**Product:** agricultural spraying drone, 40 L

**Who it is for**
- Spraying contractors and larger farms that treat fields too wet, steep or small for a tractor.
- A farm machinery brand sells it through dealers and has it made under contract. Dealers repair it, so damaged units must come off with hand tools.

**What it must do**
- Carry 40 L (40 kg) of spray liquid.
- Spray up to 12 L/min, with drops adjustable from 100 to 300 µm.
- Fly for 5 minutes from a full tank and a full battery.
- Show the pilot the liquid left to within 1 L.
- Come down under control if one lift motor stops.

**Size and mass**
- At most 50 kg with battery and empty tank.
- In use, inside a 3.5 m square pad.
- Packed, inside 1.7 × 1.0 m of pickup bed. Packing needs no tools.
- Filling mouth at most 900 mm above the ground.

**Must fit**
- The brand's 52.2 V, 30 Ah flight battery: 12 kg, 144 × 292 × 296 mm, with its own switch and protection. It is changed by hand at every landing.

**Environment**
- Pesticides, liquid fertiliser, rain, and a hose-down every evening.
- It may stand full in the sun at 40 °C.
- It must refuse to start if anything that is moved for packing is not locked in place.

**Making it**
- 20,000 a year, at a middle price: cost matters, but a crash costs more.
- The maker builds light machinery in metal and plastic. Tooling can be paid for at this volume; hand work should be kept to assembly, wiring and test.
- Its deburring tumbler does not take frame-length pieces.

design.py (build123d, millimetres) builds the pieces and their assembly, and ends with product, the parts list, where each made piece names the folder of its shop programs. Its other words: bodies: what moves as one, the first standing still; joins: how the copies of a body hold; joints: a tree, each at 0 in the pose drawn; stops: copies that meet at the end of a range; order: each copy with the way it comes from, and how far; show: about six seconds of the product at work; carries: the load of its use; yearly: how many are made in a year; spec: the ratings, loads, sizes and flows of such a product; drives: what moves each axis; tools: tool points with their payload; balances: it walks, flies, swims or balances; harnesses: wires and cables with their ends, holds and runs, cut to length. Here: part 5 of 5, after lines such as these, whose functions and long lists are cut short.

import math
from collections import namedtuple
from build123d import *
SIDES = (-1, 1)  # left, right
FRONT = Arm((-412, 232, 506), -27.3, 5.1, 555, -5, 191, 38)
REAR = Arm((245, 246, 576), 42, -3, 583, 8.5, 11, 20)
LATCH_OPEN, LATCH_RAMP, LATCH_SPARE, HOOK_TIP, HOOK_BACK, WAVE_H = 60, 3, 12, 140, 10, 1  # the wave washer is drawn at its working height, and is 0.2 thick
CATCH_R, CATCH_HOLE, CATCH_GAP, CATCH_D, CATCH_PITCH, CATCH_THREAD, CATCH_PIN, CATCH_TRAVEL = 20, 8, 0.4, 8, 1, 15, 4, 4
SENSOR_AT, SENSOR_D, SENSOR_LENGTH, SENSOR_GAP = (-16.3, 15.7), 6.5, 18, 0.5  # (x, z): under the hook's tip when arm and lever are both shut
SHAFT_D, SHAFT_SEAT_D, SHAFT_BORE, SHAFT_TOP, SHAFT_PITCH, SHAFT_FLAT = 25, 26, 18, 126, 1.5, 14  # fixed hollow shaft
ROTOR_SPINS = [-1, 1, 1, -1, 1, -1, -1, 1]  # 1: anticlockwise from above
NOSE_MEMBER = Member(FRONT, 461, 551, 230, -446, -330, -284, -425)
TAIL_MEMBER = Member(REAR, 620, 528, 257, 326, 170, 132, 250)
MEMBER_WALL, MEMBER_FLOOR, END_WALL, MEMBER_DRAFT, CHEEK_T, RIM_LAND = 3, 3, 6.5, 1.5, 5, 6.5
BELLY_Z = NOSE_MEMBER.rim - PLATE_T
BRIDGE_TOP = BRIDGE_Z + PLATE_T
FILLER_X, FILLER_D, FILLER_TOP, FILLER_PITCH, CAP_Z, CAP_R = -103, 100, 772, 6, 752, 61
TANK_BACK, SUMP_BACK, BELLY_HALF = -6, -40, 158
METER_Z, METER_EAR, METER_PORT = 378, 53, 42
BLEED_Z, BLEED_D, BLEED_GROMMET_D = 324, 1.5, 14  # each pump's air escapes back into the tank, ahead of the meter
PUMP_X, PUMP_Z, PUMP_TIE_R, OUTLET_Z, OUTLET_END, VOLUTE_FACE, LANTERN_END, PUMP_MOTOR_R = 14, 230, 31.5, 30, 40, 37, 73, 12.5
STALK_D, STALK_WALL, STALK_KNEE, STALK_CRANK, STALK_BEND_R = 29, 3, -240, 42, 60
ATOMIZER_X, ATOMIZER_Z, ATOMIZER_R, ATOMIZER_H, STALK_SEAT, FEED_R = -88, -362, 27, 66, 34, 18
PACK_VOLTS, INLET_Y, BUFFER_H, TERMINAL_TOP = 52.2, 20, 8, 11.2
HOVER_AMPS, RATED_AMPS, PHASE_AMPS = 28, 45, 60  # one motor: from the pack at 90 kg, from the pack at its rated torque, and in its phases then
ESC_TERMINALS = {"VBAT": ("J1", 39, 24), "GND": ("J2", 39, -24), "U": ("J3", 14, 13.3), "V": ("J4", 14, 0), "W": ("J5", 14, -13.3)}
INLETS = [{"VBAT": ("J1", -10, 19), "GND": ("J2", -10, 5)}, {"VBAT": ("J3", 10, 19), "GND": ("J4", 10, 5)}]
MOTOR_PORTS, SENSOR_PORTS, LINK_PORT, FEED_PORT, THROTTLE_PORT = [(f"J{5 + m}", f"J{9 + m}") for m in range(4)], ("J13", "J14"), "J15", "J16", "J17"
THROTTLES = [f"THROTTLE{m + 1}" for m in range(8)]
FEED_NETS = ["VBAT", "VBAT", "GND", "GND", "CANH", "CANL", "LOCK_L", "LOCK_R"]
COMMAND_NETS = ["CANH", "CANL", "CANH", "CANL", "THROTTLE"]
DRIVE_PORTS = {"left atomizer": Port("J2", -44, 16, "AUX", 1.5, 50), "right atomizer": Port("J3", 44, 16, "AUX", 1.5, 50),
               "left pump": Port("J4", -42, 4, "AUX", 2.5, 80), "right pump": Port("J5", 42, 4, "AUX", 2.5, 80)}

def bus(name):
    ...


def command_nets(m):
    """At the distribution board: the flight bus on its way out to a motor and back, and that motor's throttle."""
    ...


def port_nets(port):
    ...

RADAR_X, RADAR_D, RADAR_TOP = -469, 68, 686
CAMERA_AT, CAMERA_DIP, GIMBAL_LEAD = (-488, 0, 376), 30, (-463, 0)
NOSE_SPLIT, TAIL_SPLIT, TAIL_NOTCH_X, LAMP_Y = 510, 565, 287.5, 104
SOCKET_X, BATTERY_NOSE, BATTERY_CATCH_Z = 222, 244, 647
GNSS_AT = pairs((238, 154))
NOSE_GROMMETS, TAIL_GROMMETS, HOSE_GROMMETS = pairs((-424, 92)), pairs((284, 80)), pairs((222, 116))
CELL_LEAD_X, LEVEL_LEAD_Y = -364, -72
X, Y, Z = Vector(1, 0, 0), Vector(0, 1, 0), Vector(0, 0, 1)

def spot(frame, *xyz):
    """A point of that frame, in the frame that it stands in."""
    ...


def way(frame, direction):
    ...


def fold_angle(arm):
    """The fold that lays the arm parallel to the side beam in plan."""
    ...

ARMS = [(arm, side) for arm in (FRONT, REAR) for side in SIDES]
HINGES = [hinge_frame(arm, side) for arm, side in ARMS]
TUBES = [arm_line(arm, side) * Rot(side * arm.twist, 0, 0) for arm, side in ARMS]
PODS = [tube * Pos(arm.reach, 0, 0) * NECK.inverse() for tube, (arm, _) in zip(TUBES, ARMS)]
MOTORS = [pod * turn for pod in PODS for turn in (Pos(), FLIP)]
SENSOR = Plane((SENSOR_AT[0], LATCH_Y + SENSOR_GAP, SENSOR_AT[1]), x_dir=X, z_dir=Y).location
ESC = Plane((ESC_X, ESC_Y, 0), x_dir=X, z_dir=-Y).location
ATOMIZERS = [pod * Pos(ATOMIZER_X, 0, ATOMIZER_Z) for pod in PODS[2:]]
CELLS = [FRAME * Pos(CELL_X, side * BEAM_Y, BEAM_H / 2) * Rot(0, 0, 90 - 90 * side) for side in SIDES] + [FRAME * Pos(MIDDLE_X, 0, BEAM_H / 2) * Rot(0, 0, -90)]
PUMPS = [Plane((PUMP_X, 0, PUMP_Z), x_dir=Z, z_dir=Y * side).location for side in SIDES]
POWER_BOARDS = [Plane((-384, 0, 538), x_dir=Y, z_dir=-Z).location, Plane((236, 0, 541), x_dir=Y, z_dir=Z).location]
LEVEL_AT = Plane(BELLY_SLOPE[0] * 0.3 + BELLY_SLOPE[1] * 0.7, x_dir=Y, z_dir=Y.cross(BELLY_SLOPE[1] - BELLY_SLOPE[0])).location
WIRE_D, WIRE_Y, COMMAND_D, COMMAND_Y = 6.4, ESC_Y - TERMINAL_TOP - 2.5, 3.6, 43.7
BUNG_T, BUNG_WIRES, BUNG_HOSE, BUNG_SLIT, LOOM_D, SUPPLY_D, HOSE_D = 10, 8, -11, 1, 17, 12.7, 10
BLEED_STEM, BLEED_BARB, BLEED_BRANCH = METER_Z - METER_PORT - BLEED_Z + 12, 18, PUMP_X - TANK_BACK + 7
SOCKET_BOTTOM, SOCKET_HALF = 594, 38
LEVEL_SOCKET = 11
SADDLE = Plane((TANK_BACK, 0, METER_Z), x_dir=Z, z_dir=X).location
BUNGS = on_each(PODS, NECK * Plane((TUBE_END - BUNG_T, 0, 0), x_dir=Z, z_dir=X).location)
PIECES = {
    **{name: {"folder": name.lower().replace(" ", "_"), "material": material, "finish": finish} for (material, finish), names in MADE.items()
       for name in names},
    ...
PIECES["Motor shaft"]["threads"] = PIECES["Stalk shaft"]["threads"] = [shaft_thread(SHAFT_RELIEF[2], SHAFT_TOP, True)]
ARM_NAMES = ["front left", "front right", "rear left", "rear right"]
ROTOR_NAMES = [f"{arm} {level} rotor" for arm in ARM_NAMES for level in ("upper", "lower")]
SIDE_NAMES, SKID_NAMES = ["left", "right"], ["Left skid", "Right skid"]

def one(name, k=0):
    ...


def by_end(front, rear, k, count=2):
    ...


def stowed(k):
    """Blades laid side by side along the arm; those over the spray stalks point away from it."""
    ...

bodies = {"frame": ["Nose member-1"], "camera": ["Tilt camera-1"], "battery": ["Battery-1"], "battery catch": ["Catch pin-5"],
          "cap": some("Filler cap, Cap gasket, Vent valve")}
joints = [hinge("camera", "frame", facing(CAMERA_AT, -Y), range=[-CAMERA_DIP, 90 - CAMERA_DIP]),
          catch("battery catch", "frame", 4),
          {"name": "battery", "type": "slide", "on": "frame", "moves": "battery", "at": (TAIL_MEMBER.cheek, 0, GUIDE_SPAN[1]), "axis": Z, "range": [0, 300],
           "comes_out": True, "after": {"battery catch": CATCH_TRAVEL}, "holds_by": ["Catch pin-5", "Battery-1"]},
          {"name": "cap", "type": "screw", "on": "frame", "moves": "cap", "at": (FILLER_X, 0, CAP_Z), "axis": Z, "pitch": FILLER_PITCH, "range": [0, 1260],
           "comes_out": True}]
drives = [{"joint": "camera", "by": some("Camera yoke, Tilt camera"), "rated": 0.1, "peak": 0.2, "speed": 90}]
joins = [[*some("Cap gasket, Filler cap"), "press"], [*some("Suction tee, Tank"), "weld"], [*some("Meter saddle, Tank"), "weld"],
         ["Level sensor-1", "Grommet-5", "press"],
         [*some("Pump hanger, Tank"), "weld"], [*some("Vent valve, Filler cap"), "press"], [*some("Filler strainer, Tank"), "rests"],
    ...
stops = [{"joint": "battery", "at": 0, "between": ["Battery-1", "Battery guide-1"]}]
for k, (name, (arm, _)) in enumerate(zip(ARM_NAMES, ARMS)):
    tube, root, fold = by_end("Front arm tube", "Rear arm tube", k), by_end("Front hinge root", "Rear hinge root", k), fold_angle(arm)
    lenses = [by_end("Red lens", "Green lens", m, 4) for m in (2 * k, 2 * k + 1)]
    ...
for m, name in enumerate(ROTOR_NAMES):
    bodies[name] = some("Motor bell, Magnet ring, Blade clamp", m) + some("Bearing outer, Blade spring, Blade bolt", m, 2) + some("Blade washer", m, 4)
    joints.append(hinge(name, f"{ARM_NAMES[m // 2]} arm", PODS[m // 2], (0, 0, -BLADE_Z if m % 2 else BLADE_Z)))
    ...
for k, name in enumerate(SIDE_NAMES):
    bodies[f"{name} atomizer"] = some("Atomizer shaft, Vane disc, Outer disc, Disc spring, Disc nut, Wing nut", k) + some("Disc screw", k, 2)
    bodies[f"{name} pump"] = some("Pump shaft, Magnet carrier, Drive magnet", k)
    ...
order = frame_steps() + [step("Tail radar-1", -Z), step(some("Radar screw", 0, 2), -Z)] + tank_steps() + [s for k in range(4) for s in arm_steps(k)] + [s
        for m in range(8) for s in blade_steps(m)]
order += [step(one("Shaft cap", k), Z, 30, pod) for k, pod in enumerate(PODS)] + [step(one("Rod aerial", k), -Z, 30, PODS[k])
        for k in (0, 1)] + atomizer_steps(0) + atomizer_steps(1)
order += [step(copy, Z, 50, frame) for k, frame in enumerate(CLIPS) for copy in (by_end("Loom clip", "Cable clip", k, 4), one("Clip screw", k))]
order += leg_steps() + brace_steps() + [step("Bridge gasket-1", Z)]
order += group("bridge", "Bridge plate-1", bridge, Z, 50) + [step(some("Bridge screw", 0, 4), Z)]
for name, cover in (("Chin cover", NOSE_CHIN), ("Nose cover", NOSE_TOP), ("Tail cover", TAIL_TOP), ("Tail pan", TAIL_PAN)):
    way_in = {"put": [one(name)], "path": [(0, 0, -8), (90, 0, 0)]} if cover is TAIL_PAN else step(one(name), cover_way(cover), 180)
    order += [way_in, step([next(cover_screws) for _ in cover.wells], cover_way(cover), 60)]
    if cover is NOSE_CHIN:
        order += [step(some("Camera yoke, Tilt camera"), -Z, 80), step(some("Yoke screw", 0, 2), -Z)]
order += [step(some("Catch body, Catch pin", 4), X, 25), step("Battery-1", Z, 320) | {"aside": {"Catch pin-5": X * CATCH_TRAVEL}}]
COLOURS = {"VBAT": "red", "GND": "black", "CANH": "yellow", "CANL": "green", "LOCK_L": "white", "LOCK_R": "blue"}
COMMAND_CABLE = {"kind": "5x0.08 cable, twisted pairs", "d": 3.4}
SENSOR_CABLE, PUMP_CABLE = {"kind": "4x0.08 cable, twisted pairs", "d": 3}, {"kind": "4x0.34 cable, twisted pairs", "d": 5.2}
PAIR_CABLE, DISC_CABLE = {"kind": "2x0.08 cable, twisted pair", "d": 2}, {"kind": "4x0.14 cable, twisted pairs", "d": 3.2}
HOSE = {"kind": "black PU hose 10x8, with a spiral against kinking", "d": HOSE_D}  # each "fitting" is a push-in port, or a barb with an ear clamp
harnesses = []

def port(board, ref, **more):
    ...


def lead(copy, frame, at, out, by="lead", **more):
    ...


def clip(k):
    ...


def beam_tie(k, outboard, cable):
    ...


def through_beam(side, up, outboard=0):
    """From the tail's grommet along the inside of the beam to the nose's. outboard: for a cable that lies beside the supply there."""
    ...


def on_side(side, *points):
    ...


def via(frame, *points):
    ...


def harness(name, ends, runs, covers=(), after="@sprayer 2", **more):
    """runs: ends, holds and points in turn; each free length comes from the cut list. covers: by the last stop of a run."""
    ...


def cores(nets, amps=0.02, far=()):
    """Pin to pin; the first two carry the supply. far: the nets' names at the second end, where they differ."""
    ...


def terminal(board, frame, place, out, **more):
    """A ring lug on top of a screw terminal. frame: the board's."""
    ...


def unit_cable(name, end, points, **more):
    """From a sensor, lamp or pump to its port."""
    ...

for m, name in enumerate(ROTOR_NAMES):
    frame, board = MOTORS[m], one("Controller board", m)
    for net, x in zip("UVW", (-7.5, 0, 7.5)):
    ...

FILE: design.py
for k, (name, (arm, side)) in enumerate(zip(ARM_NAMES, ARMS)):
    board, pod, hand, hung = one("Distribution board", k // 2), PODS[k], k % 2, {"after": one("Hinge nut", k)}
    bung = {"by": by_end("Cable bung", "Hose bung", k), "along": way(BUNGS[k], Z)}
    ends, wires, cables = {}, [], []
    runs = [["post", *on_side(side, (-403, 167, 505) if arm is FRONT else (232, 167, 583)), *via(TUBES[k], (-36, 0, 7), (0, 0, 7), (100, 0, 7)), "bung"]]
    for m, level in enumerate(("upper", "lower"), 2 * k):
        frame, controller, (supply, command) = MOTORS[m], one("Controller board", m), MOTOR_PORTS[m % 4]
        ends |= {f"{level} plug": port(board, supply, **hung), f"{level} command": port(board, command, **hung), level: port(controller, "J6", after=controller)}
        runs += [["post", f"{level} plug"], ["post", f"{level} command"],
                 ["bung", *via(frame, (-50, 4, 0), (-27, 22, 4), (-35, 38, 6.6), (-52, COMMAND_Y, 0.5)), level]]
        for pin, net in enumerate(("GND", "VBAT"), 1):
            z = ESC_TERMINALS[net][2]
            ends[f"{level} {net}"] = terminal(controller, frame * ESC, ESC_TERMINALS[net], way(frame, X), after=controller)
            runs.append(["bung", *via(frame, (-48, 4, 0.2 * z), (-19, 19, 0.65 * z), (-42, WIRE_Y, 0.92 * z)), f"{level} {net}"])
            wires.append([net, f"{level} plug.{pin}", f"{level} {net}.1", f"AWG8 silicone {COLOURS[net]}", RATED_AMPS])
        cables.append({**COMMAND_CABLE, "from": f"{level} command", "to": level, "cores": cores(command_nets(m % 4), far=COMMAND_NETS)})
    if arm is FRONT:
        ends |= {"aerial": lead(one("Rod aerial", k), pod, (0, 0, -SHAFT_TOP - 3), Z, "SMA"),
                 "radio": lead("Radio-1", Pos(), (-388, 76 + 6 * side, NOSE_MEMBER.floor + 14), Z, "U.FL", exit=-X, keyed="numbered sleeve", **hung)}
        runs += [["bung", *via(pod, (-25, 0, 0), (0, 0, -37)), "aerial"], ["post", *([Vector(-424, -60, 505), Vector(-424, 60, 505)] if side < 0 else []),
                Vector(-424, 92 + 3 * side, 530), Vector(-423, 92 + 3 * side, 552), "radio"]]
        cables.append({"kind": "coax", "d": 1.37, "from": "aerial", "to": "radio"})
    else:
        spray = DRIVE_PORTS[f"{SIDE_NAMES[hand]} atomizer"]
        ends |= {"atomizer": lead(one("Atomizer motor", hand), ATOMIZERS[hand], (0, 3, 30), Z, "JST PH 4", row=way(ATOMIZERS[hand], Y),
                                  after=one("Atomizer motor", hand)), "spray": port("Spray board-1", spray.ref, **hung)}
        runs += [["bung", *via(pod, (-20, 0, 2), (5, 0, -37), (6, 0, -55), (6, 0, -125), (-7, 3, STALK_KNEE)), *via(ATOMIZERS[hand], (17, 3, 54)), "atomizer"],
                 ["post", "spray"]]
        cables.append({**DISC_CABLE, "from": "spray", "to": "atomizer", "cores": cores(port_nets(spray), spray.watts / PACK_VOLTS)})
        harness(f"{SIDE_NAMES[hand]} pump hose", {"pump": lead(one("Pump volute", hand), PUMPS[hand], (OUTLET_END, 0, OUTLET_Z), X, "fitting"),
                                                  "tee": lead(one("Bleed tee", hand), Pos(), (PUMP_X, side * OUTLET_Z, BLEED_Z - BLEED_BARB), -Z, "fitting")},
                [["pump", "tee"]], cables=[{**HOSE, "from": "pump", "to": "tee"}])
        harness(f"{SIDE_NAMES[hand]} spray hose",
                {"meter": lead("Flow meter-1", Pos(), (PUMP_X, side * OUTLET_Z, METER_Z + METER_PORT), Z, "fitting", **hung),
                 "valve": lead(one("Drip valve", hand), ATOMIZERS[hand], (FEED_R, 0, 16), Z, "fitting", after=one("Drip valve", hand))},
                [["meter", *on_side(side, (14, 62, 482), (32, 150, 512)), "tie", *on_side(side, (150, 166, 514), (196, 132, 490)), "floor"],
                 ["floor", *on_side(side, (226, 112, 574), (229, 137, 594), (226, 167, 574)), *via(TUBES[k], (-40, 0, -9), (0, 0, -9), (100, 0, -9)), "bung"],
                 ["bung", *via(pod, (-40, 0, -8), (-3, 0, -40), (-3, 0, -125), (-2, 0, STALK_KNEE)), *via(ATOMIZERS[hand], (30, 0, 55)), "valve"]],
                holds={"bung": bung | {"at": spot(BUNGS[k], BUNG_HOSE, 0, BUNG_T / 2)}, "tie": beam_tie(hand, -6, HOSE) | hung,
                       "floor": {"by": one("Hose bush", hand), "at": (*HOSE_GROMMETS[hand], TAIL_MEMBER.floor + MEMBER_FLOOR / 2), "along": Z} | hung},
                cables=[{**HOSE, "from": "meter", "to": "valve"}], after=bung["by"])
    harness(f"{name} loom", ends, runs, {"bung": "braid"}, holds={"post": clip(k), "bung": bung | {"at": spot(BUNGS[k], BUNG_WIRES, 0, BUNG_T / 2)}},
            wires=wires, cables=cables, after=bung["by"])
    harness(f"{name} sensor", {"sensor": lead(one("Arm sensor", k), HINGES[k] * SENSOR, (0, 0, SENSOR_LENGTH), Z), "port": port(board, SENSOR_PORTS[hand])},
            [["sensor", *via(HINGES[k], (-27, -10, 14)), *on_side(side, (-392, 167, 516) if arm is FRONT else (218, 167, 591)), "port"]],
            cables=[{**PAIR_CABLE, "from": "sensor", "to": "port", "cores": cores((FEED_NETS[6 + hand], "GND"))}], after="Radio-1")

for k, (name, side) in enumerate(zip(SIDE_NAMES, SIDES)):
    main = lambda net, pin: [net, f"socket.{pin}", f"{net}.1", f"AWG8 silicone {COLOURS[net]}", 2 * HOVER_AMPS + 2]
    for net, off in zip(INLETS[k], (5, -5)):
        harness(f"{name} tail supply {net}", {"socket": lead("Battery socket-1", Pos(), (SOCKET_X + 15, side * (INLET_Y + off), 606), X, "screw"),
                                              net: terminal("Distribution board-2", POWER_BOARDS[1], INLETS[k][net], Y * side)},
                [["socket", *on_side(side, (266, 26 + off, 594), (240 - off, 40 + off / 2, 576)), net]], wires=[main(net, 1)])
    harness(f"{name} nose supply", {"socket": lead("Battery socket-1", Pos(), (SOCKET_X, side * SOCKET_HALF, 610), Y * side, "screw", row=X, pitch=10),
                                    **{net: terminal("Distribution board-1", POWER_BOARDS[0], place, Y * side) for net, place in INLETS[k].items()}},
            [["socket", *on_side(side, (221, 88, 611), (213, 128, 604), (216, 167, 582)), *through_beam(side, 0.5),
              *on_side(side, (-387, 167, 497), (-368, 122, 488)), "post"], *(["post", net] for net in INLETS[k])],
            holds={"post": clip(4 + k)}, wires=[main(net, pin) for pin, net in enumerate(INLETS[k], 1)])
    if side < 0:  # the rear motors' throttles cross to the last four pins
        link = cores(bus("CAN4") + THROTTLES[4:], far=bus("CAN4") + THROTTLES[:4])
        harness("CAN link", {"tail": port("Distribution board-2", LINK_PORT), "nose": port("Distribution board-1", LINK_PORT)},
                [["tail", *on_side(side, (211, 105, 560), (213, 167, 573)), *through_beam(side, -4.5, 9),
                  *on_side(side, (-384, 167, 505), (-350, 125, 515)), "nose"]],
                cables=[{"kind": "6x0.08 cable, twisted pairs", "d": 3.6, "from": "nose", "to": "tail",
                         "cores": link[:2] + [[net, pin, str(int(pin) + 4), *rest] for net, pin, _, *rest in link[2:]]}])
    past_battery = lambda x: ["tie"] + on_side(side, (160, 165, 520), (235, 135, 512), (268, 95, 504), (x, 80, 522), (x, 80, 545), (x, 64, 570))
    unit_cable(f"{name} pump", lead(one("Pump motor", k), Pos(), (PUMP_X + 30, side * 120, PUMP_Z + 11), Z),
               on_side(side, (8, 122, 330), (2, 135, 450), (40, 178, 514)) + past_battery(281),
               holds={"tie": beam_tie(k, 1.6, PUMP_CABLE)})
    unit_cable(f"{name} aerial", lead(one("Satellite aerial", k), Pos(), (*GNSS_AT[k], BRIDGE_TOP - 12), -Z), on_side(side, (255, 150, 594), (300, 80, 585)))
    unit_cable(f"{name} spotlight", lead(one("Spotlight", k), Pos(), (-470, side * LAMP_Y, NOSE_SPLIT), X),
               on_side(side, (-453, 95, 530), (-446, 68, 560), (-422, 40, 562)), after="@landing gear")
    unit_cable(f"{name} load cell", lead(one("Load cell", k), CELLS[k], (-15 * side, 7.5, 4.8), X * -side),
               ["tie"] + on_side(side, (-312, 186, 540), (-342, 178, 555), (CELL_LEAD_X, 150, 554.8), (-354, 105, 558), (-348, 60, 578)),
               holds={"tie": beam_tie(2 + k, 3, SENSOR_CABLE)}, after="Radio-1")
    if side < 0:
        unit_cable("flow meter", lead("Flow meter-1", SADDLE, (33, 0, 20), X), on_side(side, (10, 40, 500), (30, 170, 520)) + past_battery(287),
                   holds={"tie": beam_tie(k, 6, SENSOR_CABLE)})
    else:
        unit_cable("middle load cell", lead("Load cell-3", CELLS[2], (-15, 7.5, 4.8), -X),
                   on_side(side, (46, 50, 595), (31, 85, 580), (34, 140, 530), (50, 184, 518)) + past_battery(287), holds={"tie": beam_tie(k, 6, SENSOR_CABLE)})

unit_cable("tail radar", lead("Tail radar-1", Pos(), (250, -40, 498), -Y), on_side(-1, (272, 72, 506), (285, 76, 524), (286, 75, 545), (300, 45, 572)))
unit_cable("nose radar", lead("Nose radar-1", Pos(), (RADAR_X + RADAR_D / 2 - 1, 0, 568), X), [])
unit_cable("radio", lead("Radio-1", Pos(), (-362, 64, NOSE_MEMBER.floor + 14), Z), [])
harness("battery signals", {"socket": lead("Battery socket-1", Pos(), (SOCKET_X + 15, 0, 600), X), "port": port("Spray board-1", "J11")},
        [["socket", Vector(285, 8, 604), "port"]], cables=[{**PAIR_CABLE, "from": "socket", "to": "port", "cores": cores(bus("NAV"))}])
for name, end, y, points, after in (
        ("stereo video", lead("Stereo camera-1", Pos(), (-483, 28, 505), X), 61, [(-462, 48, 530), (-446, 52, 562), (-410, 52, 568)], "@landing gear"),
        ("camera video", lead("Camera yoke-1", Pos(0, 3.5), (*GIMBAL_LEAD, BELLY_Z), Z), 65.5, [(-456, 48, 520), (-446, 56, 562), (-410, 66, 570)],
         "Camera yoke-1")):
    radio = lead("Radio-1", Pos(), (-388, y, NOSE_MEMBER.floor + 14), Z, "U.FL", exit=-X, keyed="numbered sleeve")
    harness(name, {"camera": end, "radio": radio}, [["camera", *on_side(1, *points), "radio"]], after=after,
            cables=[{"kind": "coax", "d": 1.37, "from": "camera", "to": "radio"}])
unit_cable("stereo camera", lead("Stereo camera-1", Pos(), (-483, -28, 505), X), on_side(-1, (-458, 44, 530), (-446, 44, 560), (-420, 20, 562)),
           after="@landing gear")
unit_cable("camera", lead("Camera yoke-1", Pos(), (*GIMBAL_LEAD, BELLY_Z), Z), on_side(1, (-458, 40, 525), (-446, 44, 560), (-420, 20, 562)),
           after="Camera yoke-1")
unit_cable("level sensor", lead("Level sensor-1", LEVEL_AT, (0, 0, LEVEL_SOCKET), Z, "M8 4", row=Y, after="@tank"),
           on_side(1, (-322, -8, 345), (-318, -40, 455), (-321, -66, 535), (-337, LEVEL_LEAD_Y, 554.8), (-356, -56, 572)), after="Radio-1")
harness("throttles", {"a": port("Distribution board-1", THROTTLE_PORT), "b": port("Avionics board-1", "J11")},
        [["a", *on_side(-1, (-420, 40, 514), (-427, 84, 524), (-426, 88, 550), (-410, 76, 574), (-358, 16, 578)), "b"]],
        cables=[{"kind": "8x0.08 cable", "d": 4, "from": "a", "to": "b", "cores": cores(THROTTLES)}])
for name, board, other, points in (("nose feed", "Distribution board-1", "Avionics board-1",
                                    [(-410, 30, 508), (-424, 85, 520), (-424, 92, 550), (-408, 90, 570), (-378, 78, 566)]),
                                   ("tail feed", "Distribution board-2", "Spray board-1", [(280, 0, 582)])):
    harness(name, {"a": port(board, FEED_PORT), "b": port(other, "J1")}, [["a", *on_side(-1, *points), "b"]], {"b": "braid"},
            wires=[["FUSED>VBAT" if pin < 3 else net, f"a.{pin}", f"b.{pin}", f"AWG{22 if pin < 5 else 26} silicone {COLOURS[net]}", 2.6 if pin < 5 else 0.02]
                   for pin, net in enumerate(FEED_NETS, 1)])


def running(turns):
    """Rotors, pumps and atomizers after so many turns."""
    spray = {f"{side} {part}": -360 * turns for side in SIDE_NAMES for part in ("pump", "impeller", "atomizer")}
    return {name: 360 * turns * spin for name, spin in zip(ROTOR_NAMES, ROTOR_SPINS)} | spray


def packing(turns):
    """After the flight: blades along the arms, catches pulled, latches opened, front arms folded, then the rear ones."""
    parked = {name: angle + running(turns).get(name, 0) for k in range(4) for name, angle in stowed(k).items()}
    return [parked, *({f"{name} {part}": travel for name in ARM_NAMES} for part, travel in (("catch", CATCH_TRAVEL), ("latch", LATCH_OPEN))),
            *({f"{name} arm": fold_angle(arm) for name, (own, _) in zip(ARM_NAMES, ARMS) if own is arm} for arm in (FRONT, REAR))]


SHOW_TURNS = 3
product = {
    "name": "Coaxial agricultural spraying drone, 40 L",
    "yearly": 20000,
    "pieces": PIECES, "bodies": bodies, "joins": joins, "joints": joints, "stops": stops, "drives": drives, "order": order, "harnesses": harnesses,
    "balances": True,
    "tools": [{"on": "Tank-1", "at": [FILLER_X, 0, 500], "payload_kg": 40}],
    "carries": [{"on": ["Tank-1"], "newtons": 392}],
    "show": [{"move": running(SHOW_TURNS) | {"camera": 90 - CAMERA_DIP}, "seconds": 4, "steady": True},
             *({"move": pose, "seconds": seconds} for pose, seconds in zip(packing(SHOW_TURNS), (1, 0.2, 0.3, 1, 1)))],
    "spec": {"grams": 50000, "volts": PACK_VOLTS,
             "size": [None, None, 780],
             "flows": [{"of": "water", "in": (SUMP_BACK - 45, 0, PUMP_Z + 5), "out": spot(pump, OUTLET_END - 2, 0, OUTLET_Z)} for pump in PUMPS]},
}
